We want to sell a replacement front wiper drive for a common passenger car: one bolt-in unit, motor included, that swings both wiper arms. Garages fit it when the old one seizes or goes slack. Plan on 50,000 a year. It's a mid-priced spare, so cost counts, but a return costs us more than we'd save. It has to go in under the cowl, so no longer than 750 mm and under 3 kg. It lives in rain, salt and dirt, and the driver shouldn't hear hum or knocking.

The car fixes the interfaces. The two arm shafts are parallel, 368 mm apart. The arms fit a 12 mm shaft with a serrated 1:3 cone and an M8 nut. Take x from the passenger pivot towards the other one, y across, and z from the shaft tips down into the car. There are M6 body bolts at (-50.5, -10, 77), (5, 38, 77) and (432, 40, 88). A rubber mount that stays on the car, with a 16 mm waist and a 3.5 mm groove, sits at (596, -49, 109). The last two seats lean 7 degrees, getting deeper along x. Supply is 12 V through the car's five-pin plug: slow, fast, park, supply and earth.

Each arm should sweep at least 75 degrees, at 40 wipes a minute or more on slow and 55 or more on fast, and park by itself at switch-off. If one blade is frozen down, I want 25 N m at that arm to break it free. Packed snow near the parked position is the nasty case: the arms only ride up over it at about 100 N m on the two shafts together, and one shaft may see 60 of that. Nothing may break, and it must still wipe and park afterwards.

---

"Far" is the passenger pivot, "near" the one beside the motor.

## What ice and snow do to the linkage

A frozen blade needs 25 N m at either arm. A 12 V worm-gear wiper motor with 25 N m of stall torque, on a 42.5 mm crank, pushes its link with 25 / 0.0425 = 590 N. On a 64 mm lever that is about 37 N m at mid-sweep before friction.

Snow near park is worse. The crank is then almost in line with its link, so the arms set the limit, not the motor. With the lever 55° from the link, 100 N m gives 100 / (0.064 × sin 55°) = 1,900 N. I size for 2,000 N on the drive link and 60 N m on one shaft.

## One motor, driving the far lever first

| Layout | Result |
|---|---|
| A motor on each shaft | A motor weighs 1.15 kg; even without links and levers the unit comes to about 3 kg, and it needs reversing control |
| Motor drives the near lever by a short link | At park the ball heights differ by about 53 mm over 100 mm in plan: a 28° slope, beyond the 22° that a ball socket allows |
| Motor drives the far lever; a second link couples the near one | The long link slopes only 6 to 8°. Chosen |

The drive link is 466 mm between balls. Its dead centres set an 85° sweep, so there are no stops. Seen in plan, the coupling link runs parallel to the pivot line between equal levers, so both shafts turn equally. Its angle to the levers stays between 59° and 144°, well clear of locking. One crank turn is one wipe.

## A frame that keeps the link force to itself

Pivots bolted separately to the body would send up to 2,000 N through the rubber mounts. A rigid frame returns that force to the motor plate, leaving the mounts the arms' reaction. A single casting of this length needs a large die, so I use two small castings joined by a 20 × 1.5 mm steel tube with one 8.5° bend.

In height, the drive link's line passes close to the tube's axis at the far pivot but 37 mm from it at the near spigot. That spigot therefore gets a 4 mm root radius and the far one 1.5 mm. The tube is closed onto each 16.7 mm spigot and dimpled into four pockets.

The motor plate takes the 7° lean of the body seats. This also puts the crank's plane within about a degree of the drive link's slope. Three grommets with steel sleeves take the body bolts; a half-round fork enters the mount that stays on the car.

## Getting the links past shafts and nut

The drive link passes over the near shaft's end and the crank nut. An 8 mm step in the crank lifts its ball; without it the link would strike the motor shaft's thread. A shallow joggle raises the link where it crosses the near shaft.

The far lever's step puts the drive ball between the two bushes' mid-planes, so the two bushes share the larger force. The coupling ball sits on the same axis on the lever's other face.

A flat 25 × 2 mm drive link would buckle at π²EI/L² = 160 N. Pressed to a 16 × 10 mm channel, I rises from 17 to about 530 mm⁴ and the buckling load to about 5 kN.

## Joints that stay quiet and greased

Links that slope and swing need ball joints. Each 12 mm ball runs in an acetal socket pressed into the link's eye, and a foam ring seals the grease in. At 2,000 N an 8 mm neck sees 2,000 × 7.5 / 50 = 300 MPa.

Each shaft runs in two bushes, with an O-ring at the wet end and a rain cover above. The sloping link pulls along the far shaft with up to 80 N in a mid-sweep stall, so a 100 N wave washer stops it from knocking.

## Holding the levers on

A plain press fit relies on friction. Instead, 36 teeth on the shaft cut 0.3 mm into the lever over 3.4 mm: 36 × 0.3 × 3.4 × 7.2 × 355 MPa = 94 N m, against 60. A staked lip in a shaft groove stops the lever from lifting off. In snow the far hub must also take the drive ball's tilt, 2,000 × 22.5 mm = 45 N m; this is still to be worked out.

## Materials and processes at 50,000 a year

| Piece | Material | Process and what it asks |
|---|---|---|
| Motor bracket, far housing | aluminium A380 | pressure die casting: draft, cored spigots, reamed bores |
| Tube | S235, zinc plated | cut, bent, crimped: straight ends |
| Crank, levers | S355, 5 mm, plated | progressive die: 5 mm inside bends, holes clear of them |
| Links | S355, 2 mm, plated | blanked and pressed: gentle ramps, one thickness |
| Pivot shafts | 23MnB4, black zinc | cold headed, teeth and grooves rolled, tempered, ground |
| Ball studs | C10C, plated | cold headed, turned, riveted or staked |
| Grommet sleeves | C10C, plated | cold formed |
| Sockets | acetal | injection moulded: lip that strips off the core |
| Rain covers | PP | injection moulded: 1.6 mm wall |
| Grommets | EPDM | compression moulded, split plate for the waist |
| Boots | closed-cell NBR foam | steel-rule die: plain ring |

Bought: the gear motor (50 W, 45 and 65 rpm, with park switch and thermal breaker), bushes, O-rings, shims, wave washers, circlips, screws, washers and the crank nut.

## Order of assembly

1. Press the bushes into the castings. Join castings and tube in a jig that sets the shaft axes, then crimp.
2. Fit grommets and sleeves.
3. Set the studs in the levers and stake the levers to their shafts. Add shim, O-ring and rain cover, insert the greased shafts, and close with washers and circlips.
4. Screw on the motor, run it to park, index the crank with its stud and tighten the nut.
5. Pull on the boots, press sockets into links, grease, and snap on the coupling link, then the drive link.

## Check against the brief

| Target | Verdict |
|---|---|
| Length up to 750 mm | Met: 677 mm |
| Under 3 kg | Met: 2.52 kg |
| Pivots, arm seats, body fixings | Met: 368 mm apart, 12 mm 1:3 cones with M8, fixings within 0.5 mm on each axis; the two 10 mm sleeve bores need large washers under their M6 bolts |
| Sweep at least 75° | Met: 85° on both shafts |
| 40 and 55 wipes a minute | Met if the motor's rated 45 and 65 hold under the blades' load, which its speed curve must show |
| Self-parking, five-pin plug | Parking met by the bought motor; its plug's fit to the car's must be checked |
| 25 N m at one frozen blade | Met by calculation: about 37 N m at either arm before friction, 30 N m after it; with both frozen, about 18 N m each before friction |
| Survives packed snow | Not shown, as parts pass yield; see below |
| No hum or knocking | To be tested |
| Rain, salt and dirt | To be tested |
| Few returns | Not shown: wear and fatigue need an endurance test |
| Mid-range cost | Not costed; piece and tooling prices are needed |

Snow is where the design is thinnest. The drive link then carries 2,000 N, and the coupling link holds back up to 60 / (0.064 × sin 59°) = 1,100 N, 10 mm on the other side of the tube's axis. The near spigot's root sees (2,000 × 37 + 1,100 × 10) / 441 + 900 / 177 = 198 MPa, past A380's 160 MPa yield though below its 320 MPa strength. The 20 mm tube limits its diameter. The tube itself reaches about 221 MPa just beyond the spigot, close to the 235 MPa yield of S235. The crank, the far lever, the corners of the bracket's ribs and perhaps the ball studs' necks also yield locally. The motor shaft's 10.2 mm cone sees 2,000 × 23 / 104 = 440 MPa; its maker must confirm that it holds. I estimate that the arms then park about 0.4° off and nothing breaks, but no sum shows it. The wave washer goes flat in that stall and lets the shaft lift 0.2 mm. All this stays open: the tube, near spigot, crank, far lever, rib corners and ball necks must get thicker, or a sum of their lasting bend must show that the unit still wipes and parks. A snow-stall test must then confirm it before release.

design.py (build123d, millimetres) builds the pieces and their assembly, and ends with product, the parts list, where each made piece names the folder of its shop programs. Its other words: bodies: what moves as one, the first standing still; joins: how the copies of a body hold; joints: a tree, each at 0 in the pose drawn; holds_by: the pair that keeps a setting, or hand, or load; flexible: thin and springy; loops: pins that close a linkage; order: each copy with the way it comes from, and how far; show: about six seconds of the product at work; stands: false if it is held, hung or bolted down; mounted: what a wall, door or bench holds; bends: pressed aside as the other moves; part_of: the larger machine; yearly: how many are made in a year; spec: the ratings, loads, sizes and flows of such a product; turn: leaves its place by turning. Part 1 of 2:

FILE: design.py
"""Front wiper module, parked, lying on its shaft tips. "Near" is the motor's end, "far" the other."""
import math

from build123d import *


# Linkage
PIVOT_SPACING = 368
CRANK_RADIUS, CRANK_PARK = 42.5, 183
LEVER_RADIUS, LEVER_PARK = 64, 239
ARM_T, ARM_WIDE, ARM_BEND_R = 5, 23, 5  # crank and levers; a stall puts 590 N on their balls at mid-sweep, and up to 2000 N in snow near park
FAR_STEP, NEAR_STEP = (23, 10, 40), (23, 6, 30)  # where a lever's step begins, its height and its angle
CRANK_STEP = (15, 8, 35)
CRANK_Z = 11  # its underside, above the motor's feet
SEAT_D, RIVET_D = 15, 8  # holes for the double stud and for single studs
CONE_MOUTH, CONE_DEEP = 10.2, 4  # the motor's serrated 1:3 cone
CONE_HOLE = CONE_MOUTH - ARM_T / 3
JIG_HOLE_D, JIG_HOLE_AT = ARM_T, 49  # no narrower than the strip is thick
FAR_LEVER_HOLES, NEAR_LEVER_HOLES = [(LEVER_RADIUS, SEAT_D)], [(JIG_HOLE_AT, JIG_HOLE_D), (LEVER_RADIUS, RIVET_D)]

# Ball joints and links
BALL_D, BALL_HIGH, BALL_TOP, COLLAR_D, COLLAR_T = 12, 10, 15.3, 17.5, 1.5  # a hollow anvil bears on the collar while a stud is set
NECK_D, NECK_R, ROOT_R = 8, 1.5, 1  # the neck, and its radii at ball and collar
RIVET_HEAD_D, RIVET_HEAD_T, RIVET_PLAY = 11, 1.5, 0.2  # a shank has this play until riveting swells it
KNURL_D, PUNCH_BORE, LIP_T = SEAT_D + 0.08, BALL_D + 0.4, 0.8  # the double stud's seat, the ring punch that passes over its ball, and the lip that this leaves
SOCKET_D, DOME_D = 19.5, 14.5
SOCKET_PRESS, SOCKET_PLAY, SOCKET_BARB = 0.06, 0.15, 0.3  # the plated eye closes a socket by the first; what is left of the second is a running fit on the plated ball
SOCKET_MOUTH, SKIRT_LONG, SLITS, SLIT_WIDE = 11.7, 2.8, 4, 1  # the slit lip snaps on at about 400 N and off at 340 N
FINGER_ROOT, FINGER_ROOM = 0.2, 0.05  # from so far below the ball's centre the lip's fingers stand just clear of the eye, which backs them under load
BOOT_D, BOOT_BORE, BOOT_HIGH, BOOT_Z = 22, 9, 8, 0.3  # squeezed 29 % between a stud's collar and the socket's skirt
LINK_T, LINK_WIDE, LINK_BEND_R = 2, 16, 2
LINK_HIGH, LINK_DEEP = 10, 3.5  # the channel, and its floor's drop from the eyes: its centroid lies 0.8 from the line of the balls
EYE_WIDE, EYE_HOLE, FLARE_FROM, FLARE_TO = 25, 16.5, 13, 26
WALL_FROM, WALL_TO = 20, 32  # where the channel's walls rise above the eyes
JOGGLE = [(275, -1.5), (370, 2)]  # the drive link's two creases, from the far ball, and their heights
LINK_HOLE_D = 4
DRIVE_FAR_HOLES, DRIVE_NEAR_HOLE, COUPLING_NEAR_HOLE = [49, 69], 37, 45  # from the nearest ball

# Pivots; heights are from the shaft's tip
SHAFT_D, SHAFT_LONG, JOURNAL_D = 12, 101, 11.96  # the journal is f7 once it is plated
THREAD_D, THREAD_LONG, THREAD_BLANK = 8, 13, 7.2  # standard wiper arm seat: M8 at the tip of a serrated 1:3 cone
ARM_CONE_Z, ARM_CONE_D, ARM_TEETH, ARM_TOOTH = 15, 8.6, 30, 0.4
ARM_CONE_LONG = 3 * (SHAFT_D - ARM_CONE_D)
SHAFT_COLLAR_D, SHAFT_COLLAR_T = 18, 3
LEVER_Z = 43
HUB_HOLE, HUB_LONG, HUB_TEETH, HUB_TOOTH = 14, 3.4, 36, 0.6  # a lever's reamed hole, and the shaft's serration that cuts half its depth into it
HUB_PRESS = 0.05
HUB_BLANK = HUB_HOLE + HUB_PRESS  # the teeth are rolled up from this diameter
HUB_D = HUB_BLANK + HUB_TOOTH
STAKE_D, STAKE_DEEP, STAKE_BORE, STAKE_WIDE = 16, 0.4, 12.9, 0.7  # the print of the flat staking punch, and the shaft's groove that it fills with the lever's metal
PILOT_D, PILOT_LONG = HUB_HOLE - 0.2, 0.6  # the shaft's rim above that groove leads the lever on, and then locks it against the collar
PILOT_TOP = LEVER_Z + HUB_LONG + STAKE_WIDE + PILOT_LONG
SHIM_D, SHIM_T, CLIP_T = 18, 0.5, 1  # the shims round a wave washer are picked on assembly, from 0.1 to 1 thick, to set its height
WAVE_T, WAVE_HIGH = 0.4, 0.6  # fitted; it is 0.9 high when free, presses with 100 N, and lets the shaft lift 0.2 at most
GROOVE_D, GROOVE_WIDE = 11.5, 1.1  # DIN 471, for a 12 mm shaft
BORE_D, BORE_LEAD, BUSH_LONG = 14, 1, 15  # H7, with the bushes' 20 degree lead-in
RING_CORD, RING_BORE, RING_LEAD, RING_ROOM = 2, 15.2, 0.6, 2.6  # the O-ring's reamed counterbore squeezes it 19 %
RING_STEP = 0.4  # the counterbore's floor is a drill's cone
SLEEVE_FOOT, SLEEVE_TOP = LEVER_Z + ARM_T + SHIM_T, 95
SLEEVE_D, SLEEVE_END_D = 23, 19
CLIP_Z = SLEEVE_TOP + 2 * SHIM_T + WAVE_HIGH
COVER_D, COVER_HIGH, COVER_WALL, DRAIN_AT, DRAIN_ANGLE = 39, 6, 1.6, 13.5, 65
COVER_BORE, BEAD_D, BEAD_WIDE = 11.7, 11.4, 1.4  # the bead in its hub snaps into a groove of the shaft
COVER_Z = LEVER_Z - SHAFT_COLLAR_T - COVER_HIGH
SHAFT_GROOVES = [(BEAD_D, COVER_Z - 0.3, BEAD_WIDE + 0.6), (STAKE_BORE, LEVER_Z + HUB_LONG, STAKE_WIDE), (GROOVE_D, CLIP_Z + CLIP_T - GROOVE_WIDE, GROOVE_WIDE)]

# Frame
FRAME_Z = 75  # the tube's axis, and the castings' parting
TUBE_D, TUBE_WALL, TUBE_BEND_R = 20, 1.5, 120
FAR_ANGLE, NEAR_ANGLE = 3.5, 5  # of the tube's legs to the line between the pivots
FAR_SHOULDER, NEAR_SHOULDER = 21.5, 14.5  # from a pivot's axis to the tube's end
SPIGOT_COLLAR_D = 19
FAR_BLEND, NEAR_BLEND = (45, 1.5), (30, 4)  # slope and root radius from collar to spigot; the near one bears the drive link's reaction
SPIGOT_D, SPIGOT_LONG, SPIGOT_CORE_D = 16.7, 38, 9  # it slides into the tube, which the crimping die closes on it
DIMPLES = [(14.5, -1), (26.5, 1)]  # from the tube's end, and the way the tail points
DIMPLE_ANGLE, TOOTH_R = 45, 3
DIMPLE_DEEP, DIMPLE_NOSE, DIMPLE_TAIL, DIMPLE_WALL = 2.3, 3, 9, 1.3  # depth and wall
FLOOR, RIM, RIB, DRAFT = 3.5, 6.5, 2.5, 2
GROMMET_D, GROMMET_LIP = 23.5, 4.5
GROMMET_WAIST, GROMMET_BORE, GROMMET_GRIP, MOUTH = 16, 12, 0.6, 13.5  # a sleeve stretches the bore by the grip
GROMMET_HIGH = FLOOR + 2 * GROMMET_LIP
WIDE_SLEEVE, NARROW_SLEEVE = (21.5, 10), (18, 8.5)  # flange and bore; both clear an M6 bolt, the wide one under a large washer
FLANGE_T = 1.2

# Far housing, about its pivot, with the spigot along x; corners are (x, y, radius)
END_MOUNT, SIDE_MOUNT = (-51, -7), (7.5, 38)
END_MOUTH, SIDE_MOUTH, NEAR_MOUTH = 193, 135, 118  # the way each ear's fork opens
END_EAR = [(0, 10, 0), (-51, 6.5, 0.8), (-50, 2, 0), (-46, -15, 0), (-45, -19.5, 0.8), (0, -10, 0)]
SIDE_EAR = [(-8, 4, 0), (-3, 18, 8), (-4.5, 50, 11), (23, 50, 10), (20.5, 4, 0)]
FAR_SLOTS = [((-31.5, -4), 15, 4.5, 98), ((9, 20.5), 15.5, 4, 2)]  # middle, length, width, angle
FAR_PIT, FAR_PIT_D, FAR_PIT_DEEP = (-23, -3), 2.5, 2
FAR_RIBS = [((-4, 7.5), (-34, 6), 13, 4), ((-4, -8.5), (-29, -14), 13, 4), ((-6, 5), (-1.5, 20), 12, 4), ((5, 5), (19, 17), 13, 5),
            ((19.3, 16), (21, 39), 5.5, 5), ((4, 6), (10, 16), 8, 4.5), ((8, 0), (18, 0), 13, 10.5)]  # from, to, and the heights there
FAR_UNDER_RIB = ((19, 9), (19.8, 24), 7, 6)

# Motor bracket; the plate is drawn about the motor's shaft, and leans so that the crank turns in the drive link's plane
MOTOR_AT, PLATE_TILT = (107, -19, 17), 7  # from the near pivot at the tube's height
RAMP_FROM, RAMP_TO = 31, 53  # where the underside rises from the pivot to the plate
PLATE_EDGE = [(-108, 12, 2), (-73, 3.5, 40), (-21, -24.5, 60), (7, -34.5, 20), (30, -36.5, 60), (79, -36.5, 35), (99, -24.5, 9), (112.2, -35.9, 1.2), (118, -33, 1),
              (130, -26.5, 1), (137, -25, 1), (111, 6, 42), (29, 28, 100), (-5, 38, 70), (-70, 44, 6), (-108, 27, 2)]
KEEL_T, KEEL = 4.2, [(0, -12), (33, -12), (53, -2), (95, 4), (130, 21)]  # the rim runs on below the plate, down to this line (x, z)
NECK_POCKET = [(-104, 13.5, 2), (-72, 6, 40), (-37, -13, 2), (-36, 8, 25), (-22.5, 37.3, 2), (-69, 41.3, 4), (-104, 25.5, 2)]
POCKETS = [
    [(-20, 36.8, 2), (-33.3, 7.5, 25), (-34, -14, 3), (-20, -22, 60), (7.5, -32, 15), (20, -32.8, 2), (27.5, -2, 20), (26.5, 26, 2), (-5.5, 35.5, 60)],
    [(29, 25.3, 2), (29.5, 12.5, 2), (47.5, 10.5, 2), (46, 20.7, 2)],
    [(29.5, 10.2, 2), (30, -2, 2), (50.5, -4.4, 2), (48, 8.2, 2)],
    [(29.5, -4.3, 2), (26.5, -16.2, 2), (53.5, -19.7, 2), (51, -6.8, 2)],
    [(26, -18.5, 2), (22.5, -33, 2), (56, -33.5, 2), (54, -22.1, 2)],
    [(48, 20.2, 2), (58.5, -33.5, 2), (78, -33, 2), (67.5, 15, 2)],
    [(70, 14.3, 2), (80.5, -32, 2), (98, -22.3, 6), (103, -25, 2), (100, -45, 2), (145, -45, 2), (145, -9, 2), (121, -10, 2), (109.5, 3.8, 40)],
]
WINDOW = [(51.5, 15.5, 2.5), (60.5, -30, 2.5), (74.5, -31, 2.5), (65.5, 12.5, 2.5)]
NEAR_EAR = [(-73, 41, 0), (-50, 69.5, 0), (-29, 69.5, 9), (-29.5, 38, 0)]
NEAR_MOUNT, FORK = (-43.5, 58.5), (122.5, -30)  # the fork slides into a fourth grommet, which stays on the car
PLATE_SLOTS = [((92.5, -15), 8, 5.5, 0), ((-45, 45.5), 14.5, 2.8, -5)]
PLATE_HOLES = [((38.5, -26.5), 5), ((-30, 32.5), 5.5), ((-36.5, 20.5), 4.5), ((-40, 7.5), 4.5), ((-41, -6), 4.5)]
OPENING_D, SCREW_CIRCLE, SCREW_ANGLE, SCREW_HOLE = 31, 48, 52, 7.5
POST = [(25, 25, 3), (37.5, 4.5, 4.5), (43.5, 12, 5), (44, 26, 3)]
POST_HIGH, POST_WALL, POST_HOLLOW = 27, 1.8, 18  # post and ribs are drawn about the near pivot
NEAR_RIBS = [((36, 11), (33, 4), 17, 5), ((76, 20), (76.3, 40), 19, 18.5)]

# Gear motor, about its shaft, with its feet on z = 0
MOTOR_TURN = 11
CAN_D, CAN_Y, CAN_Z, CAN_FROM, CAN_TO = 59, -12.3, -36, 55, 117
CAN_SCREW_R, CAN_SCREW_ANGLE = 34.5, 140
CASE_TOP, CASE_FOOT = -14, -44
CASE = [(-29, -22, 22), (6, -45, 30), (40, -42, 4), (40, 15, 4), (22, 16, 15), (-4, 28, 20), (-29, 22, 16)]
CLIPS = [(19, -45), (7, -43), (28, 17), (37, 15), (-27, 0)]
PLUG_AT, PLUG_ANGLE, PLUG_WIDE, PLUG_HIGH = (13.5, 34), 52.5, 31, 14
PLUG_DEEP, PIN_PITCH = 12, 5  # five 2.8 mm blades: slow, fast, park, supply and earth
OUTPUT_DEEP, OUTPUT_TEETH = 30, 24
WASHER_D, WASHER_BORE, WASHER_T = 12, 6.4, 1.6
SCREW_D, SCREW_LONG, NUT_HIGH = 6, 16, 8  # length and height
OUTPUT_TOP = CRANK_Z + ARM_T + NUT_HIGH + 1  # full thread passes through the lock nut

UP = (Align.CENTER, Align.CENTER, Align.MIN)
DOWN = (Align.CENTER, Align.CENTER, Align.MAX)
FLIP = Rot(180, 0, 0)
PLATE = Plane(Pos(MOTOR_AT) * Rot(0, -PLATE_TILT, 0))
SLOPE, LEAD_IN, RING_LEAD_IN = (math.tan(math.radians(angle)) for angle in (DRAFT, 20, 30))


def polar(radius, angle):
    return Vector(radius, 0).rotate(Axis.Z, angle)


def rounded(corners):
    """A face through corners (x, y, radius)."""
    area = sum(a[0] * b[1] - a[1] * b[0] for a, b in zip(corners, corners[1:] + corners[:1]))
    face = Face(Wire.make_polygon([corner[:2] for corner in (corners if area > 0 else corners[::-1])]))
    for x, y, radius in corners:
        if radius:
            face = face.fillet_2d(radius, [face.vertices().sort_by_distance((x, y, 0))[0]])
    return face


def turned(corners):
    """A round solid about z, through corners (r, z) or (r, z, radius)."""
    with BuildPart() as part:
        with BuildSketch(Plane.XZ):
            add(rounded([(*corner, 0)[:3] for corner in corners]))
        revolve(axis=Axis.Z)
    return part.part


def rib(start, end, start_high, end_high):
    """A drafted rib on z = 0 with a sloping top."""
    run = Vector(end) - Vector(start)
    with BuildPart() as part:
        with BuildSketch():
            with Locations((run.length / 2, 0)):
                SlotCenterToCenter(run.length, RIB + start_high * SLOPE)
        extrude(amount=start_high + 2, taper=DRAFT)
        split(bisect_by=Plane((0, 0, start_high), z_dir=(start_high - end_high, 0, run.length)), keep=Keep.BOTTOM)
    return Plane(start, x_dir=run, z_dir=(0, 0, 1)) * part.part


def core_pin(d):
    """A drafted hole that is d across at z = 0."""
    return Solid.make_cone(d / 2 - 8 * SLOPE, d / 2 + 8 * SLOPE, 16, Plane.XY.offset(-8))


def flutes(d, count, deep, long, taper=0):
    """The V grooves of a serration, up from z = 0, where it is d across; a cone's diameter grows by taper."""
    with BuildPart() as groove:
        with BuildSketch(Plane.XY * Pos(d / 2, 0) * Rot(0, math.degrees(math.atan(taper / 2)), 0)):
            RegularPolygon(deep, 4)
        extrude(amount=long)
    return [Rot(0, 0, 360 * k / count) * groove.part for k in range(count)]


def mouth(at, angle):
    """The gap through which a grommet slides into an ear"""
    return Pos(at) * Rot(0, 0, angle) * Pos(GROMMET_D / 2, 0) * Face.make_rect(GROMMET_D, MOUTH)


def pivot_sleeve():
    foot, top = SLEEVE_FOOT - FRAME_Z, SLEEVE_TOP - FRAME_Z
    return turned([(0, foot), (SLEEVE_END_D / 2, foot, 0.5), (SLEEVE_D / 2, 0), (SLEEVE_END_D / 2, top, 0.5), (0, top)])


def pivot_bore():
    foot, top, r, gland = SLEEVE_FOOT - FRAME_Z, SLEEVE_TOP - FRAME_Z, BORE_D / 2, RING_BORE / 2
    return turned([(0, foot), (gland + RING_LEAD * RING_LEAD_IN, foot), (gland, foot + RING_LEAD), (gland, foot + RING_ROOM), (r, foot + RING_ROOM + RING_STEP),
                   (r, top - BORE_LEAD), (r + BORE_LEAD * LEAD_IN, top), (0, top)])


def spigot_core(shoulder, beyond=0):
    """The slide that hollows a spigot along x"""
    root, end, r = BORE_D / 2 + FLOOR, shoulder + SPIGOT_LONG, SPIGOT_CORE_D / 2
    return Rot(0, 90, 0) * turned([(0, root), (r - (end - root) * math.tan(math.radians(1.3)), root, 2), (r, end), (r, end + 1 + beyond), (0, end + 1 + beyond)])


def spigot(shoulder, slope, radius):
    """Collar and spigot along x; the tube's dimples enter its four scoops"""
    r, collar, end = SPIGOT_D / 2, SPIGOT_COLLAR_D / 2, shoulder + SPIGOT_LONG
    root = shoulder - radius * math.tan(math.radians(slope / 2))
    rim = root - (collar - r) / math.tan(math.radians(slope))
    inside = (r - TUBE_D / 2 + DIMPLE_DEEP + DIMPLE_WALL) / (DIMPLE_DEEP + 0.5)  # the share of a dimple's length that stands in the bore
    with BuildPart() as scoops:
        with BuildSketch(Plane.YZ):
            with Locations(*[polar(TUBE_D / 2 + TOOTH_R, 90 + turn) for turn in (DIMPLE_ANGLE, -DIMPLE_ANGLE)]):
                Circle(TOOTH_R + DIMPLE_DEEP + DIMPLE_WALL)
        extrude(amount=DIMPLE_TAIL, both=True)
        with BuildSketch():
            Rectangle(inside * (DIMPLE_NOSE + DIMPLE_TAIL) - 0.6, TUBE_D)
        extrude(amount=TUBE_D / 2, taper=-3, mode=Mode.INTERSECT)
    with BuildPart() as part:
        add(turned([(0, 4), (collar, 4), (collar, rim), (r, root, radius), (r, end - 3), (r - 1.5, end), (0, end)]), rotation=(0, 90, 0))
        with Locations(*[(shoulder + at + way * inside * (DIMPLE_TAIL - DIMPLE_NOSE) / 2, 0) for at, way in DIMPLES]):
            add(scoops.part, mode=Mode.SUBTRACT)
    return part.part


def make_far_housing():
    with BuildPart() as housing:
        with BuildSketch():
            add([rounded(END_EAR), rounded(SIDE_EAR)])
            with Locations(END_MOUNT):
                Circle(GROMMET_D / 2)
            add([mouth(END_MOUNT, END_MOUTH), mouth(SIDE_MOUNT, SIDE_MOUTH)], mode=Mode.SUBTRACT)
        extrude(amount=FLOOR, taper=DRAFT)
        add([rib(*row) for row in FAR_RIBS])
        add(rib(*FAR_UNDER_RIB).mirror(Plane.XY))
        add(pivot_sleeve())
        add(spigot(FAR_SHOULDER, *FAR_BLEND))
        add(spigot_core(FAR_SHOULDER), mode=Mode.SUBTRACT)
        with BuildSketch():
            for at, long, wide, angle in FAR_SLOTS:
                with Locations(at):
                    RectangleRounded(long, wide, 1.2, rotation=angle)
        extrude(amount=2 * FLOOR + 2, taper=-DRAFT, mode=Mode.SUBTRACT)
        with Locations(END_MOUNT, SIDE_MOUNT):
            add(core_pin(GROMMET_WAIST), mode=Mode.SUBTRACT)
        with Locations((*FAR_PIT, FLOOR)):
            Cone(FAR_PIT_D / 2 - 0.2, FAR_PIT_D / 2, FAR_PIT_DEEP, align=DOWN, mode=Mode.SUBTRACT)
        add(pivot_bore(), mode=Mode.SUBTRACT)
    return housing.part


def under_bracket(lift=0):
    """All that lies under the bracket's underside (deck, ramp and leaning plate), or under a face so much higher."""
    on_plate = lambda x: (x, MOTOR_AT[2] + (x - MOTOR_AT[0]) * math.tan(math.radians(PLATE_TILT)) + lift / PLATE.z_dir.Z)
    with BuildPart() as part:
        with BuildSketch(Plane.XZ):
            Polygon((-100, -80), (300, -80), on_plate(300), on_plate(RAMP_TO), (RAMP_FROM, lift), (-100, lift), align=None)
        extrude(amount=120, both=True)
    return part.part


def sunk(face, high, deep, taper):
    """A face drawn on the plate, run down along the die's pull."""
    return extrude(PLATE.offset(high) * face, amount=deep, dir=(0, 0, -1), taper=taper, mode=Mode.PRIVATE)


def pocket(corners):
    """A shallow pocket in the plate; its walls lean more than the plate does."""
    with BuildPart() as part:
        with BuildSketch(Plane.XY.offset(RIM)):
            add(rounded(corners))
        extrude(amount=FLOOR - RIM, taper=PLATE_TILT + 3)
        fillet(part.edges().group_by(Axis.Z)[0], 0.8)
    return PLATE * part.part


def keel():
    """Two deep ribs under the plate's edges carry the link's force from the motor to the pivot"""
    edge = rounded(PLATE_EDGE)
    with BuildPart() as ribs:
        with BuildSketch(Plane.XZ):
            add(rounded([(x, z, 0) for x, z in KEEL] + [(0, KEEL[-1][1], 0)]))
        extrude(amount=60, both=True)
        add(sunk(edge, RIM, 26, DRAFT), mode=Mode.INTERSECT)
        add(sunk(offset(edge, -KEEL_T, mode=Mode.PRIVATE).face(), RIM, 26, -DRAFT), mode=Mode.SUBTRACT)
    return ribs.part & under_bracket(1)


def make_motor_bracket():
    screws = [polar(SCREW_CIRCLE / 2, SCREW_ANGLE + 120 * k) for k in range(3)]
    holes = PLATE_HOLES + [((0, 0), OPENING_D), (NEAR_MOUNT, GROMMET_WAIST), (FORK, GROMMET_WAIST)] + [((at.X, at.Y), SCREW_HOLE) for at in screws]
    with BuildPart() as post:
        with BuildSketch(Plane.XY.offset(POST_HIGH)):
            add(rounded(POST))
        extrude(amount=-POST_HIGH, taper=-1.5)
        with BuildSketch(Plane.XY.offset(POST_HIGH)):
            add(rounded(POST))
            offset(amount=-POST_WALL)
        hollow = extrude(amount=-POST_HOLLOW, taper=2.3, mode=Mode.PRIVATE)
    with BuildPart() as bracket:
        add(sunk(rounded(PLATE_EDGE), RIM, 16, -DRAFT))
        add(sunk(rounded(NECK_POCKET), RIM, 12, DRAFT) - under_bracket(FLOOR), mode=Mode.SUBTRACT)
        add([pocket(corners) for corners in POCKETS], mode=Mode.SUBTRACT)
        add(sunk((rounded(NEAR_EAR) - mouth(NEAR_MOUNT, NEAR_MOUTH)).face(), FLOOR + 1, 14, -DRAFT) & under_bracket(FLOOR))
        add([post.part, *[rib(*row) for row in NEAR_RIBS]])
        add([hollow, under_bracket()], mode=Mode.SUBTRACT)
        add([keel(), pivot_sleeve()])
        with Locations(Rot(0, 0, 180 - NEAR_ANGLE)):
            add(spigot(NEAR_SHOULDER, *NEAR_BLEND))
            add(spigot_core(NEAR_SHOULDER), mode=Mode.SUBTRACT)
        add(sunk(rounded(WINDOW), FLOOR + 0.5, 6, DRAFT), mode=Mode.SUBTRACT)
        for at, long, wide, angle in PLATE_SLOTS:
            with BuildSketch(Plane(PLATE.from_local_coords((*at, -2)))):
                SlotOverall(long, wide, angle)
            extrude(amount=RIM, taper=-DRAFT, mode=Mode.SUBTRACT)
        for at, d in holes:
            with Locations(PLATE.from_local_coords((*at, FLOOR / 2))):
                add(core_pin(d), mode=Mode.SUBTRACT)
        with Locations(PLATE.offset(FLOOR) * Pos(FORK)):  # lead-in round the fork
            Cone(GROMMET_WAIST / 2 - 0.5, GROMMET_WAIST / 2 + 2.5, 2, align=DOWN, mode=Mode.SUBTRACT)
        add(pivot_bore(), mode=Mode.SUBTRACT)
    return bracket.part


def dimple(grow):
    """The crimping tool's tooth, about z, or the bulge that it raises inside the tube."""
    end, crest = TOOTH_R - 0.5 + grow, TOOTH_R + DIMPLE_DEEP + grow
    return turned([(0, -DIMPLE_NOSE), (end, -DIMPLE_NOSE), (crest, 0), (end, DIMPLE_TAIL), (0, DIMPLE_TAIL)])

def make_tube(crimped=True):
    """The crimping die closes each end on its spigot, and sinks four dimples."""
    spots = [end * Rot(turn, 0, 0) * Pos(at, 0, TUBE_D / 2 + TOOTH_R) * Rot(0, 90 * way, 0)
             for end in TUBE_ENDS for at, way in DIMPLES for turn in (DIMPLE_ANGLE, -DIMPLE_ANGLE)]
    with BuildLine() as path:
        FilletPolyline(TUBE_ENDS[0].position, TUBE_KNEE, TUBE_ENDS[1].position, radius=TUBE_BEND_R)
    solids, bore = [], TUBE_D - 2 * TUBE_WALL
    for d, closed, grow in ((TUBE_D, math.sqrt(TUBE_D**2 - bore**2 + SPIGOT_D**2), 0), (bore, SPIGOT_D, DIMPLE_WALL)):
        with BuildPart() as rod:
            with BuildSketch(Plane(TUBE_ENDS[0] * Rot(0, 90, 0))):
                Circle(d / 2)
            sweep(path=path.line)
            if crimped:
                with Locations(*[end * Rot(0, 90, 0) for end in TUBE_ENDS]):
                    add(turned([(closed / 2, -1), (d, -1), (d, SPIGOT_LONG + 10), (d / 2 + 0.1, SPIGOT_LONG + 10), (closed / 2, SPIGOT_LONG)]), mode=Mode.SUBTRACT)
                with Locations(*spots):
                    add(dimple(grow), mode=Mode.SUBTRACT)
        solids.append(rod.part)
    return solids[0] - solids[1]


def make_grommet():
    outer, waist, bore = GROMMET_D / 2, GROMMET_WAIST / 2 - 0.1, (GROMMET_BORE - GROMMET_GRIP) / 2
    low, high = -GROMMET_LIP, FLOOR + GROMMET_LIP
    return turned([(bore, low, 0.5), (outer, low, 1.2), (outer, 0, 0.6), (waist, 0), (waist, FLOOR), (outer, FLOOR, 0.6), (outer, high, 1.2), (bore, high, 0.5)])


def make_sleeve(flange, bore):
    foot = 1 - GROMMET_HIGH  # 1 short, so that the bolt squeezes the rubber that much
    return turned([(bore / 2, foot), (GROMMET_BORE / 2, foot, 0.3), (GROMMET_BORE / 2, 0, 0.4), (flange / 2, 0, 0.3), (flange / 2, FLANGE_T, 0.3), (bore / 2, FLANGE_T, 1)])


def make_wide_sleeve():
    return make_sleeve(*WIDE_SLEEVE)


def make_narrow_sleeve():
    return make_sleeve(*NARROW_SLEEVE)


def shaft_blank(thread_d=THREAD_D, journal_d=JOURNAL_D, seat_d=HUB_D):
    """The shaft without its grooves and teeth."""
    r, thread, blank, journal, seat = SHAFT_D / 2, thread_d / 2, THREAD_BLANK / 2, journal_d / 2, seat_d / 2
    collar_z, seat_top = LEVER_Z - SHAFT_COLLAR_T, LEVER_Z + HUB_LONG
    return turned([(0, 0), (blank - 0.6, 0), (thread, 1), (thread, THREAD_LONG), (blank, THREAD_LONG + 0.1), (blank, ARM_CONE_Z - 0.6), (ARM_CONE_D / 2, ARM_CONE_Z),
                   (r, ARM_CONE_Z + ARM_CONE_LONG), (r, collar_z), (SHAFT_COLLAR_D / 2, collar_z, 0.5), (SHAFT_COLLAR_D / 2, LEVER_Z, 0.5),
                   (seat, LEVER_Z), (seat, seat_top), (PILOT_D / 2, seat_top), (PILOT_D / 2, PILOT_TOP), (journal, PILOT_TOP, 0.2),
                   (journal, SHAFT_LONG - 1.2), (JOURNAL_D / 2 - 0.7, SHAFT_LONG), (0, SHAFT_LONG)])


def make_pivot_shaft():
    """A nut draws the wiper arm onto the teeth of the cone; the lever is pressed onto those behind the collar."""
    with BuildPart() as shaft:
        add(shaft_blank())
        with Locations((0, 0, ARM_CONE_Z)):
            add(flutes(ARM_CONE_D, ARM_TEETH, ARM_TOOTH, ARM_CONE_LONG, 1 / 3), mode=Mode.SUBTRACT)
        with Locations((0, 0, LEVER_Z)):
            add(flutes(HUB_D, HUB_TEETH, HUB_TOOTH, HUB_LONG), mode=Mode.SUBTRACT)
        for d, z, wide in SHAFT_GROOVES:
            with Locations((0, 0, z)):
                add(ring(SHIM_D, d, wide), mode=Mode.SUBTRACT)
    return shaft.part


def make_rain_cover():
    r, hub, lean = COVER_D / 2, COVER_BORE / 2, COVER_HIGH * SLOPE
    with BuildPart() as cover:
        add(turned([(BEAD_D / 2, 0), (r, 0, 1.5), (r + lean, COVER_HIGH), (r + lean - COVER_WALL, COVER_HIGH), (r - COVER_WALL, COVER_WALL, 0.8),
                    (hub + COVER_WALL + lean, COVER_WALL, 0.8), (hub + COVER_WALL, COVER_HIGH), (hub + 0.4, COVER_HIGH), (hub, COVER_HIGH / 2),
                    (hub, BEAD_WIDE), (BEAD_D / 2, BEAD_WIDE - 0.4)]))
        with BuildSketch() as drains:
            with PolarLocations(DRAIN_AT, 2):
                Trapezoid(8, 5.5, 75, rotation=90)
            fillet(drains.vertices(), 0.8)
        extrude(amount=COVER_WALL + 1, taper=-DRAFT, mode=Mode.SUBTRACT)
    return cover.part


def arm_outline(long):
    """Plan of a crank or lever between two holes on x."""
    half = ARM_WIDE / 2
    side = [(-half, 4.5, 2), (-5, half, 2), (long + 5, half, 2), (long + half, 4.5, 2)]
    return side + [(x, -y, radius) for x, y, radius in reversed(side)]


def stepped_arm(radius, step, holes):
    start, high, angle = step
    end, mid = start + high / math.tan(math.radians(angle)), ARM_T / 2
    with BuildPart() as arm:
        with BuildSketch(Plane.XZ):
            with BuildLine():
                FilletPolyline((-ARM_WIDE, mid), (start, mid), (end, mid + high), (radius + ARM_WIDE, mid + high), radius=ARM_BEND_R + mid)
                offset(amount=mid, side=Side.BOTH)
            make_face()
        extrude(amount=ARM_WIDE, both=True)
        with BuildSketch():
            add(rounded(arm_outline(radius)))
            for x, d in holes:
                with Locations((x, 0)):
                    Circle(d / 2, mode=Mode.SUBTRACT)
        extrude(amount=high + ARM_T + 1, both=True, mode=Mode.INTERSECT)
    return arm.part


def lever(step, holes, staked):
    """The shaft's teeth cut into its hub as it is pressed on; a flat ring punch on the edge of the hole then packs them, and drives a lip into the shaft's groove"""
    with BuildPart() as part:
        add(stepped_arm(LEVER_RADIUS, step, [(0, HUB_D - HUB_PRESS if staked else HUB_HOLE), *holes]))
        if staked:
            add(flutes(HUB_D - HUB_PRESS, HUB_TEETH, HUB_TOOTH, HUB_LONG))
            with Locations((0, 0, HUB_LONG)):
                add([ring(STAKE_D, STAKE_BORE, STAKE_WIDE), ring(STAKE_D, PILOT_D, ARM_T - HUB_LONG)])
            with Locations((0, 0, ARM_T)):
                Cylinder(STAKE_D / 2, STAKE_DEEP, align=DOWN, mode=Mode.SUBTRACT)
    return part.part


def make_far_lever(staked=True):
    return lever(FAR_STEP, FAR_LEVER_HOLES, staked)


def make_near_lever(staked=True):
    return lever(NEAR_STEP, NEAR_LEVER_HOLES, staked)


def make_crank():
    with BuildPart() as crank:
        add(stepped_arm(CRANK_RADIUS, CRANK_STEP, [(CRANK_RADIUS, RIVET_D)]))
        Cone(CONE_MOUTH / 2, CONE_HOLE / 2, ARM_T, align=UP, mode=Mode.SUBTRACT)
    return crank.part


def ball_line(collar_d, collar_t):
    """Half section of a ball, from its flat crown over the neck to the rim of its collar."""
    ball, neck = BALL_D / 2, NECK_D / 2
    waist = BALL_HIGH - math.sqrt((ball + NECK_R) ** 2 - (neck + NECK_R) ** 2)
    centre, crown = Vector(0, BALL_HIGH), (math.sqrt(ball**2 - (BALL_TOP - BALL_HIGH) ** 2), BALL_TOP)
    throat = centre + (Vector(neck + NECK_R, waist) - centre) * ball / (ball + NECK_R)
    with BuildLine(mode=Mode.PRIVATE) as line:
        Line((0, BALL_TOP), crown)
        RadiusArc(crown, throat, ball)
        RadiusArc(throat, (neck, waist), -NECK_R)
        FilletPolyline((neck, waist), (neck, collar_t), (collar_d / 2, collar_t), radius=ROOT_R)
    return line.line


def ball_on_collar(collar_d, collar_t=COLLAR_T):
    line = ball_line(collar_d, collar_t)
    with BuildPart() as ball:
        with BuildSketch(Plane.XZ):
            with BuildLine():
                add(line)
                Polyline((collar_d / 2, collar_t), (collar_d / 2, 0), (0, 0), (0, BALL_TOP))
            make_face()
        revolve(axis=Axis.Z)
    return ball.part


def make_ball_stud(riveted=True):
    with BuildPart() as stud:
        add(ball_on_collar(COLLAR_D))
        if riveted:
            Cylinder(RIVET_D / 2, ARM_T, align=DOWN)
            with Locations((0, 0, -ARM_T)):
                Cylinder(RIVET_HEAD_D / 2, RIVET_HEAD_T, align=DOWN)
        else:
            shank = RIVET_D - RIVET_PLAY
            Cylinder(shank / 2, (RIVET_D**2 * ARM_T + RIVET_HEAD_D**2 * RIVET_HEAD_T) / shank**2, align=DOWN)
    return stud.part


def stud_tail():
    """Diameter and length of the double stud's tail; its rim, outside the punch's bore, has the volume of the lip."""
    tail = SEAT_D - RIVET_PLAY
    return tail, round(LIP_T * (COLLAR_D**2 - PUNCH_BORE**2) / (tail**2 - PUNCH_BORE**2), 1)


def make_double_stud(staked=True):
    """Its lower ball passes through the lever and its knurled seat is pressed in; a ring punch then spreads the tail's rim to a lip"""
    tail_d, tail_long = stud_tail()
    with BuildPart() as stud:
        add(ball_on_collar(COLLAR_D))
        Cylinder(KNURL_D / 2, ARM_T, align=DOWN)
        with Locations(Pos(0, 0, -ARM_T) * FLIP):
            add(ball_on_collar(PUNCH_BORE if staked else tail_d, tail_long))
            if staked:
                Cylinder(COLLAR_D / 2, LIP_T, align=UP)
    return stud.part


def socket_slits():
    with BuildPart() as slits:
        with BuildSketch(Plane.XY.offset(LINK_T / 2)):
            with PolarLocations(DOME_D / 2, SLITS):
                Rectangle(4, SLIT_WIDE)
        extrude(amount=-2 * LINK_T - SKIRT_LONG, taper=-1)
    return slits.part


def make_socket():
    """About the ball's centre. It is pressed into a link's eye up to its flange, and the barbs catch below; the ball then snaps past the slit lip and locks them."""
    dome, flange, eye, lip = DOME_D / 2, SOCKET_D / 2, LINK_T / 2, SOCKET_MOUTH / 2
    body, waist, barb = (EYE_HOLE + SOCKET_PRESS) / 2, EYE_HOLE / 2 - FINGER_ROOM, EYE_HOLE / 2 + SOCKET_BARB
    with BuildPart() as socket:
        add(turned([(0, dome), (dome - 0.4, dome, 4.5), (dome, eye + 1, 0.5), (flange - 1.2, eye + 1, 0.4), (flange - 0.9, eye + 1.5), (flange, eye + 1.5, 0.4), (flange, eye),
                    (body, eye), (body, -FINGER_ROOT), (waist, -2 * FINGER_ROOT), (waist, -eye), (barb, -eye), (barb, -eye - 0.4), (waist - 0.3, -SKIRT_LONG),
                    (lip + 0.6, -SKIRT_LONG), (lip, 1.2 - SKIRT_LONG), (lip, 0), (0, 0)]))
        Sphere((BALL_D + SOCKET_PLAY) / 2, mode=Mode.SUBTRACT)
        add(socket_slits(), mode=Mode.SUBTRACT)
    return socket.part


def make_boot():
    """A greased ring of closed-cell NBR foam, drawn as cut. It is pulled over a ball onto the neck, where the ball holds it down, before the link goes on"""
    return ring(BOOT_D, BOOT_BORE, BOOT_HIGH)


def channel(long, inset, joggle):
    """The room of a link's channel, inset from its outside; it runs out flat at both eyes."""
    eye, bottom = EYE_WIDE + 2 * (LINK_BEND_R + LINK_T), inset - LINK_T / 2
    end = [(-EYE_WIDE, eye, 0), (FLARE_FROM, eye, 0), (FLARE_TO, LINK_WIDE, LINK_DEEP)]
    rows = end + [(x, LINK_WIDE, LINK_DEEP - lift) for x, lift in joggle] + [(long - x, wide, deep) for x, wide, deep in reversed(end)]
    with BuildPart() as room:
        for x, wide, deep in rows:
            with BuildSketch(Plane.YZ.offset(x)):
                half, radius, top = wide / 2 - inset, LINK_BEND_R + LINK_T - inset, LINK_HIGH + 2 + inset
                add(rounded([(-half, bottom - deep, radius), (half, bottom - deep, radius), (half, top, 0), (-half, top, 0)]))
        loft(ruled=True)
    return room.part


def link(long, holes, joggle=()):
    eye, wall = LINK_T / 2, LINK_HIGH - LINK_DEEP - LINK_T / 2
    end = [(-EYE_WIDE, -LINK_HIGH), (-EYE_WIDE, eye), (WALL_FROM, eye), (WALL_TO, wall)]
    with BuildPart() as part:
        with BuildSketch(Plane.XZ):
            Polygon(*end, *[(x, wall + lift) for x, lift in joggle], *[(long - x, z) for x, z in reversed(end)], align=None)
        extrude(amount=EYE_WIDE, both=True)
        with BuildSketch():
            SlotCenterPoint((long / 2, 0), (long - 3, 0), EYE_WIDE + 6)
            Rectangle(3 * long, EYE_WIDE, mode=Mode.INTERSECT)
            with Locations((0, 0), (long, 0)):
                Circle(EYE_HOLE / 2, mode=Mode.SUBTRACT)
            with Locations(*[(x, 0) for x in holes]):
                Circle(LINK_HOLE_D / 2, mode=Mode.SUBTRACT)
        extrude(amount=2 * LINK_HIGH, both=True, mode=Mode.INTERSECT)
        add(channel(long, 0, joggle), mode=Mode.INTERSECT)
        add(channel(long, LINK_T, joggle), mode=Mode.SUBTRACT)
    return part.part


def make_drive_link():
    return link(DRIVE_LONG, DRIVE_HOLES, JOGGLE)


def make_coupling_link():
    return link(COUPLING_LONG, COUPLING_HOLES)


# Bought: the wiper gear motor, a sealed unit fed through the car's fuse
CAN = Plane((0, CAN_Y, CAN_Z), x_dir=(0, 1, 0), z_dir=(1, 0, 0))
PLUG = Plane(Pos(*PLUG_AT, CASE_FOOT - PLUG_HIGH / 2) * Rot(0, 0, PLUG_ANGLE + 90) * Rot(90, 0, 0))
CAN_SCREWS = [polar(CAN_SCREW_R, CAN_SCREW_ANGLE + turn) for turn in (0, 180)]
MOTOR_FEET = [polar(SCREW_CIRCLE / 2, SCREW_ANGLE - MOTOR_TURN + 120 * k) for k in range(3)]


def can_flange(start, thick):
    with BuildPart() as flange:
        with BuildSketch(CAN.offset(start)):
            Circle(CAN_D / 2 + 2)
            SlotCenterPoint((0, 0), CAN_SCREWS[0], 12)
        extrude(amount=thick)
    return flange.part


def make_gear_case():
    with BuildPart() as case:
        with BuildSketch(Plane.XY.offset(CASE_FOOT)):
            add(rounded(CASE))
        extrude(amount=CASE_TOP - CASE_FOOT, taper=DRAFT)
        fillet(case.faces().sort_by(Axis.Z)[-1].edges(), 2.5)
        Cylinder(12, -CASE_TOP + 1, align=DOWN)
        with Locations(*MOTOR_FEET):
            Cone(7.5, 6.5, -CASE_TOP + 4, align=DOWN)
            Hole(SCREW_D / 2, SCREW_LONG)
        add([rib((0, 0), (0.65 * foot.X, 0.65 * foot.Y), 11, 11).moved(Pos(0, 0, CASE_TOP)) for foot in MOTOR_FEET])
        add(CAN * turned([(0, 8), (12, 8, 3), (24, 36), (24, CAN_FROM - 3), (0, CAN_FROM - 3)]))
        add(can_flange(CAN_FROM - 3, 3))
        with Locations(*[CAN.offset(CAN_FROM - 3) * Pos(at) for at in CAN_SCREWS]):
            Cone(5, 6, 4, align=DOWN)
        Hole(SHAFT_D / 2 + 0.03, OUTPUT_DEEP)
    return case.part


def make_gear_cover():
    with BuildPart() as cover:
        with BuildSketch(Plane.XY.offset(CASE_FOOT)):
            add(rounded(CASE))
        extrude(amount=-12, taper=8)
        with Locations(*[(x, y, CASE_FOOT) for x, y in CLIPS]):
            Box(6, 8, 5, align=DOWN)
        with BuildSketch(PLUG):
            RectangleRounded(PLUG_WIDE - 1, PLUG_HIGH - 1, 1.5)
        extrude(amount=-26)
        with BuildSketch(PLUG):
            RectangleRounded(PLUG_WIDE, PLUG_HIGH, 2)
        extrude(amount=-1.2)
        with BuildSketch(PLUG):
            RectangleRounded(PLUG_WIDE - 4, PLUG_HIGH - 4, 1)
        extrude(amount=-PLUG_DEEP, mode=Mode.SUBTRACT)
        add(CAN * turned([(0, 41), (CAN_D / 2, 41, 1), (CAN_D / 2, CAN_FROM - 3), (0, CAN_FROM - 3)]))  # brush box
        with Locations((38, CAN_Y, CASE_FOOT - 2)):
            Box(14, 50, 10, align=DOWN)
        add(make_gear_case(), mode=Mode.SUBTRACT)
    return cover.part


def make_motor_can():
    r = CAN_D / 2
    with BuildPart() as can:
        add(CAN * turned([(0, CAN_FROM), (r + 1, CAN_FROM), (r + 1, CAN_FROM + 4, 1), (r, CAN_FROM + 5.5), (r, CAN_TO, 2.5), (12.5, CAN_TO + 1, 1), (12.5, CAN_TO + 5, 1),
                          (11.5, CAN_TO + 6), (11.5, CAN_TO + 11, 2), (7, CAN_TO + 11.5, 0.8), (6, CAN_TO + 18, 5), (0, CAN_TO + 19)]))
        add(can_flange(CAN_FROM, 2))
        with Locations(*[CAN.location * Rot(0, 0, turn) * Pos(r, 0, CAN_TO - 8) for turn in (43, 223)]):  # stakes that hold the magnets
            Box(1.4, 3.5, 3.5, mode=Mode.SUBTRACT)
    return can.part


def make_seal_cap():
    return turned([(SHAFT_D / 2 + 0.03, 0), (OPENING_D / 2 - 0.8, 0), (OPENING_D / 2 - 0.8, 4, 1), (10, 5, 1), (9, 8, 1), (SHAFT_D / 2 + 0.03, 8)])


def make_output_shaft():
    cone_top, top = CRANK_Z + CONE_DEEP, OUTPUT_TOP
    with BuildPart() as shaft:
        add(turned([(0, -OUTPUT_DEEP), (SHAFT_D / 2, -OUTPUT_DEEP), (SHAFT_D / 2, CRANK_Z - 2),
                    ((CONE_MOUTH + 1 / 3) / 2, CRANK_Z - 1), ((CONE_MOUTH - CONE_DEEP / 3) / 2, cone_top),
                    (THREAD_D / 2, cone_top), (THREAD_D / 2, top - 0.6), (THREAD_D / 2 - 0.6, top), (0, top)]))
        with Locations((0, 0, CRANK_Z)):
            add(flutes(CONE_MOUTH, OUTPUT_TEETH, 0.3, ARM_T, -1 / 3), mode=Mode.SUBTRACT)
    return shaft.part


def make_terminal():
    with BuildPart() as blade:
        Box(0.8, 2.8, 9, align=UP)
    return blade.part


def pan_head(d, long=0):
    """Six-lobe pan head screw; those of the motor's can are drawn as heads alone"""
    with BuildPart() as screw:
        add(turned([(0, 0), (0.8 * d, 0), (0.8 * d, 0.6 * d, 0.35 * d), (0, 0.6 * d)]))
        with BuildSketch(Plane.XY.offset(0.6 * d)):
            Circle(0.44 * d)
            with PolarLocations(0.46 * d, 6):
                Circle(0.14 * d, mode=Mode.SUBTRACT)
        extrude(amount=-0.35 * d, mode=Mode.SUBTRACT)
        if long:
            Cylinder(d / 2, long, align=DOWN)
    return screw.part


# Bought: standard parts
def ring(outer, inner, high):
    return turned([(inner / 2, 0), (outer / 2, 0), (outer / 2, high), (inner / 2, high)])


def make_bush():
    with BuildPart() as bush:
        inner, outer, lead = SHAFT_D / 2, BORE_D / 2, 0.6
        end = [(inner, 0.2), (inner + 0.2, 0), (outer - lead * LEAD_IN, 0), (outer, lead)]
        add(turned(end + [(r, BUSH_LONG - z) for r, z in reversed(end)]))
        with Locations((0, -outer)):
            Box(0.2, BORE_D, BUSH_LONG, align=UP, mode=Mode.SUBTRACT)  # the joint
    return bush.part


def make_o_ring():
    with BuildPart() as o_ring:
        Torus((SHAFT_D + RING_CORD) / 2, RING_CORD / 2)
    return o_ring.part


def make_wave_washer():
    wave, turns = (WAVE_HIGH - WAVE_T) / 2, range(0, 360, 10)
    edges = [Edge.make_spline([polar(d / 2, a) + Vector(0, 0, wave + wave * math.cos(math.radians(3 * a))) for a in turns], periodic=True) for d in (SHAFT_D + 0.2, SHIM_D)]
    with BuildPart() as washer:
        extrude(Face.make_surface_from_curves(*edges), amount=WAVE_T, dir=(0, 0, 1))
    return washer.part


def make_circlip():
    """DIN 471, 12 x 1"""
    inner, lug, back, hole, wide, gap = GROOVE_D / 2, 3.3, 1.8, 1.7, 3.4, 3.3
    across = gap / 2 + wide / 2
    down = math.sqrt((inner + lug - hole) ** 2 - across**2)
    with BuildPart() as clip:
        with BuildSketch() as flat:
            with Locations((0, 0.2 * back)):
                Circle(inner + 0.8 * back)
            with Locations((-across, -0.6 * inner), (across, -0.6 * inner)):
                Rectangle(wide, inner + lug, align=(Align.CENTER, Align.MAX))
            Circle(inner + lug, mode=Mode.INTERSECT)
            Circle(inner, mode=Mode.SUBTRACT)
            Rectangle(gap, inner + 2 * lug, align=(Align.CENTER, Align.MAX), mode=Mode.SUBTRACT)
            fillet(flat.vertices(), 0.15 * back)
            with Locations((-across, -down), (across, -down)):
                Circle(hole / 2, mode=Mode.SUBTRACT)
        extrude(amount=CLIP_T)
    return clip.part

def make_crank_nut():
    with BuildPart() as nut:
        with BuildSketch():
            RegularPolygon(6.5, 6, major_radius=False)
        extrude(amount=NUT_HIGH - 2)
        Cone(14, 6.4, NUT_HIGH - 2, align=UP, mode=Mode.INTERSECT)
        add(turned([(0, 0), (6.2, 0), (6.2, NUT_HIGH, 1), (0, NUT_HIGH)]))
        Hole(THREAD_D / 2)
    return nut.part


# Places in the product
TUBE_KNEE = polar(PIVOT_SPACING * math.sin(math.radians(NEAR_ANGLE)) / math.sin(math.radians(FAR_ANGLE + NEAR_ANGLE)), FAR_ANGLE)
TUBE_ENDS = [Rot(0, 0, FAR_ANGLE) * Pos(FAR_SHOULDER, 0), Pos(PIVOT_SPACING, 0) * Rot(0, 0, 180 - NEAR_ANGLE) * Pos(NEAR_SHOULDER, 0)]
PIVOTS = [Pos(0, 0, 0), Pos(PIVOT_SPACING, 0, 0)]
FAR_HOUSING, BRACKET = Pos(0, 0, FRAME_Z) * Rot(0, 0, FAR_ANGLE), PIVOTS[1] * Pos(0, 0, FRAME_Z)
ON_PLATE = BRACKET * PLATE.location
MOTOR = ON_PLATE * Rot(0, 0, MOTOR_TURN)
CRANK = ON_PLATE * Pos(0, 0, CRANK_Z) * Rot(0, 0, CRANK_PARK)
LEVERS = [pivot * Pos(0, 0, LEVER_Z) * Rot(0, 0, LEVER_PARK) for pivot in PIVOTS]
CRANK_STUD = CRANK * Pos(CRANK_RADIUS, 0, CRANK_STEP[1] + ARM_T)
FAR_STUD, NEAR_STUD = [hub * Pos(LEVER_RADIUS, 0, step[1] + ARM_T) for hub, step in zip(LEVERS, (FAR_STEP, NEAR_STEP))]
STUDS = [FAR_STUD, CRANK_STUD, FAR_STUD * Pos(0, 0, -ARM_T) * FLIP, NEAR_STUD]
BALLS = [(stud * Pos(0, 0, BALL_HIGH)).position for stud in STUDS]
DRIVE, COUPLING = [Plane(a, x_dir=b - a, z_dir=(b - a).cross(Vector(0, 0, 1).cross(b - a))).location for a, b in (BALLS[:2], BALLS[2:])]
DRIVE_LONG, COUPLING_LONG = (BALLS[1] - BALLS[0]).length, (BALLS[3] - BALLS[2]).length
DRIVE_HOLES, COUPLING_HOLES = [*DRIVE_FAR_HOLES, DRIVE_LONG - DRIVE_NEAR_HOLE], [COUPLING_LONG - COUPLING_NEAR_HOLE]
EYES = [DRIVE, DRIVE * Pos(DRIVE_LONG, 0), COUPLING * FLIP, COUPLING * Pos(COUPLING_LONG, 0)]
MOUNTS = [FAR_HOUSING * Pos(END_MOUNT), FAR_HOUSING * Pos(SIDE_MOUNT), ON_PLATE * Pos(NEAR_MOUNT)]
SCREWS = [MOTOR * Pos(foot) * Pos(0, 0, FLOOR) for foot in MOTOR_FEET]

if __name__ == "__main__":
    shaft, grommet, wide_sleeve, stud, socket, boot = make_pivot_shaft(), make_grommet(), make_wide_sleeve(), make_ball_stud(), make_socket(), make_boot()
    cover, o_ring, wave_washer, circlip, terminal = make_rain_cover(), make_o_ring(), make_wave_washer(), make_circlip(), make_terminal()
    bush, shim, washer = make_bush(), ring(SHIM_D, SHAFT_D, SHIM_T), ring(WASHER_D, WASHER_BORE, WASHER_T)
    screw, can_screw = pan_head(SCREW_D, SCREW_LONG), pan_head(5)
    assembly = Compound(children=[
        BRACKET * make_motor_bracket(),  # Motor bracket-1
        FAR_HOUSING * make_far_housing(),  # Far housing-1
        Pos(0, 0, FRAME_Z) * make_tube(),  # Tube-1
        *[mount * grommet for mount in MOUNTS],  # Grommet
        MOUNTS[0] * Pos(0, 0, FLOOR + GROMMET_LIP) * make_narrow_sleeve(),  # Narrow sleeve-1
        MOUNTS[1] * Pos(0, 0, FLOOR + GROMMET_LIP) * wide_sleeve,  # Wide sleeve-1
        MOUNTS[2] * Pos(0, 0, -GROMMET_LIP) * FLIP * wide_sleeve,  # Wide sleeve-2
        *[pivot * Pos(0, 0, z) * bush for pivot in PIVOTS for z in (SLEEVE_FOOT + RING_ROOM + RING_STEP, SLEEVE_TOP - BORE_LEAD - BUSH_LONG)],  # Bush
        *[pivot * Pos(0, 0, SLEEVE_FOOT + RING_ROOM / 2) * o_ring for pivot in PIVOTS],  # O-ring
        *[pivot * shaft for pivot in PIVOTS],  # Pivot shaft
        *[pivot * Pos(0, 0, z) * shim for pivot in PIVOTS for z in (SLEEVE_FOOT - SHIM_T, SLEEVE_TOP, CLIP_Z - SHIM_T)],  # Shim
        *[pivot * Pos(0, 0, SLEEVE_TOP + SHIM_T) * wave_washer for pivot in PIVOTS],  # Wave washer
        *[pivot * Pos(0, 0, CLIP_Z) * Rot(0, 0, 125) * circlip for pivot in PIVOTS],  # Circlip
        *[pivot * Pos(0, 0, COVER_Z) * Rot(0, 0, DRAIN_ANGLE) * cover for pivot in PIVOTS],  # Rain cover
        LEVERS[0] * make_far_lever(),  # Far lever-1
        LEVERS[1] * make_near_lever(),  # Near lever-1
        CRANK * make_crank(),  # Crank-1
        CRANK * Pos(0, 0, ARM_T) * Rot(0, 0, 15) * make_crank_nut(),  # Crank nut-1
        FAR_STUD * make_double_stud(),  # Double stud-1
        *[place * stud for place in (CRANK_STUD, NEAR_STUD)],  # Ball stud
        DRIVE * make_drive_link(),  # Drive link-1
        COUPLING * make_coupling_link(),  # Coupling link-1
        *[eye * socket for eye in EYES],  # Socket
        *[place * Pos(0, 0, BOOT_Z) * boot for place in STUDS],  # Boot
        MOTOR * make_gear_case(),  # Gear case-1
        MOTOR * make_gear_cover(),  # Gear cover-1
        MOTOR * make_motor_can(),  # Motor can-1
        MOTOR * make_seal_cap(),  # Seal cap-1
        MOTOR * make_output_shaft(),  # Output shaft-1
        *[MOTOR * CAN.offset(CAN_FROM + 2).location * Pos(at) * can_screw for at in CAN_SCREWS],  # Can screw
        *[MOTOR * PLUG.location * Pos(PIN_PITCH * k, 0, -PLUG_DEEP) * terminal for k in range(-2, 3)],  # Terminal
        *[place * washer for place in SCREWS],  # Washer
        *[place * Pos(0, 0, WASHER_T) * screw for place in SCREWS],  # Motor screw
    ])


def made(folder, material, finish, **more):
    return {"folder": folder, "material": material, "finish": finish, **more}


def copies(name, *numbers):
    return [f"{name}-{n}" for n in numbers]


def put(*names, way=(0, 0, 1), travel=40):
    return {"put": list(names), "from": tuple(way), "travel": travel}


def pivot_steps(n, arm, stud):
    """The shaft of pivot n is staked to its lever aside, and goes in greased from the wet end with its O-ring on; the washers and the circlip follow from the dry end."""
    return [
        {"group": f"shaft {n}", "steps": [{"put": [arm]}, put(stud), put(f"Pivot shaft-{n}", way=DOWNWARD, travel=70), put(f"Shim-{3 * n - 2}", travel=70),
                                          put(f"O-ring-{n}", travel=70), put(f"Rain cover-{n}", way=DOWNWARD, travel=50)]},
        put(f"@shaft {n}", way=DOWNWARD, travel=70),
        put(f"Shim-{3 * n - 1}"), put(f"Wave washer-{n}"), put(f"Shim-{3 * n}"), put(f"Circlip-{n}")]


def link_steps(link, *sockets):
    """The sockets are pressed into the link's eyes, and greased."""
    return {"group": link, "steps": [{"put": [link]}, *[put(f"Socket-{n}", way=Plane(EYES[n - 1]).z_dir) for n in sockets]]}


DOWNWARD, MOTOR_AXIS = (0, 0, -1), PLATE.z_dir
SWEEP, SWIVEL = 85, 22  # the crank's dead centres end the sweep; a socket has room for this swivel, and needs 8 degrees
GEAR_MOTOR = "wiper gear motor 12 V 50 W, 45 and 65 rpm, 25 N m stall, with worm gear, park switch and thermal breaker"
BALL_JOINTS = {1: ("Double stud-1", "Drive link-1"), 2: ("Ball stud-1", "Drive link-1"), 3: ("Double stud-1", "Coupling link-1"), 4: ("Ball stud-2", "Coupling link-1")}
MOTOR_PARTS = ["Gear case-1", "Gear cover-1", "Motor can-1", "Seal cap-1", "Output shaft-1", *copies("Can screw", 1, 2), *copies("Terminal", 1, 2, 3, 4, 5)]

product = {
    "name": "Windscreen wiper module",
    "yearly": 50000,
    "pieces": {
        "Motor bracket": made("motor_bracket", "aluminium A380", "cast aluminium"),
        "Far housing": made("far_housing", "aluminium A380", "cast aluminium"),
        "Tube": made("tube", "mild steel S235", "zinc steel", set=True),
        "Grommet": made("grommet", "rubber EPDM", "black rubber"),
        "Wide sleeve": made("wide_sleeve", "cold-heading steel C10C", "zinc steel"),
        "Narrow sleeve": made("narrow_sleeve", "cold-heading steel C10C", "zinc steel"),
        "Pivot shaft": made("pivot_shaft", "bolt steel 23MnB4", "blackened steel"),  # zinc plated and passivated black
        "Rain cover": made("rain_cover", "PP", "black plastic"),
        "Far lever": made("far_lever", "structural steel S355", "zinc steel", set=True),
        "Near lever": made("near_lever", "structural steel S355", "zinc steel", set=True),
        "Crank": made("crank", "structural steel S355", "zinc steel"),
        "Ball stud": made("ball_stud", "cold-heading steel C10C", "zinc steel", set=True),
        "Double stud": made("double_stud", "cold-heading steel C10C", "zinc steel", set=True),
        "Boot": made("boot", "foam", "black foam"),
        "Drive link": made("drive_link", "structural steel S355", "zinc steel"),
        "Coupling link": made("coupling_link", "structural steel S355", "zinc steel"),
        "Socket": made("socket", "acetal (POM)", "black plastic"),
        "Gear case": {"bought": GEAR_MOTOR, "material": "aluminium", "finish": "cast aluminium", "grams": 380,
                      "threads": [{"male": False, "d": SCREW_D, "pitch": 1, "from": foot, "to": foot - Vector(0, 0, SCREW_LONG)} for foot in MOTOR_FEET]},
        "Gear cover": {"bought": GEAR_MOTOR, "material": "PBT-GF30", "finish": "black plastic", "grams": 70},
        "Motor can": {"bought": GEAR_MOTOR, "material": "steel", "finish": "black paint", "grams": 650},
        "Seal cap": {"bought": GEAR_MOTOR, "material": "acetal (POM)", "finish": "black plastic", "grams": 4},
        "Output shaft": {"bought": GEAR_MOTOR, "material": "steel", "finish": "steel", "grams": 45,
                         "threads": [{"male": True, "d": THREAD_D, "pitch": 1.25, "from": [0, 0, CRANK_Z + CONE_DEEP], "to": [0, 0, OUTPUT_TOP]}]},
        "Can screw": {"bought": GEAR_MOTOR, "material": "steel", "finish": "zinc steel", "grams": 0.9},
        "Terminal": {"bought": GEAR_MOTOR, "material": "brass", "finish": "tin", "grams": 0.17},
        "Motor screw": {"bought": "six-lobe pan head screw M6 x 16, class 8.8, zinc plated, with thread-locking coat DIN 267-27", "material": "steel, class 8.8", "finish": "zinc steel", "grams": 5,
                        "threads": [{"male": True, "d": SCREW_D, "pitch": 1, "from": [0, 0, 0], "to": [0, 0, -SCREW_LONG]}]},
        "Washer": {"bought": "ISO7089 M6", "finish": "zinc steel"},
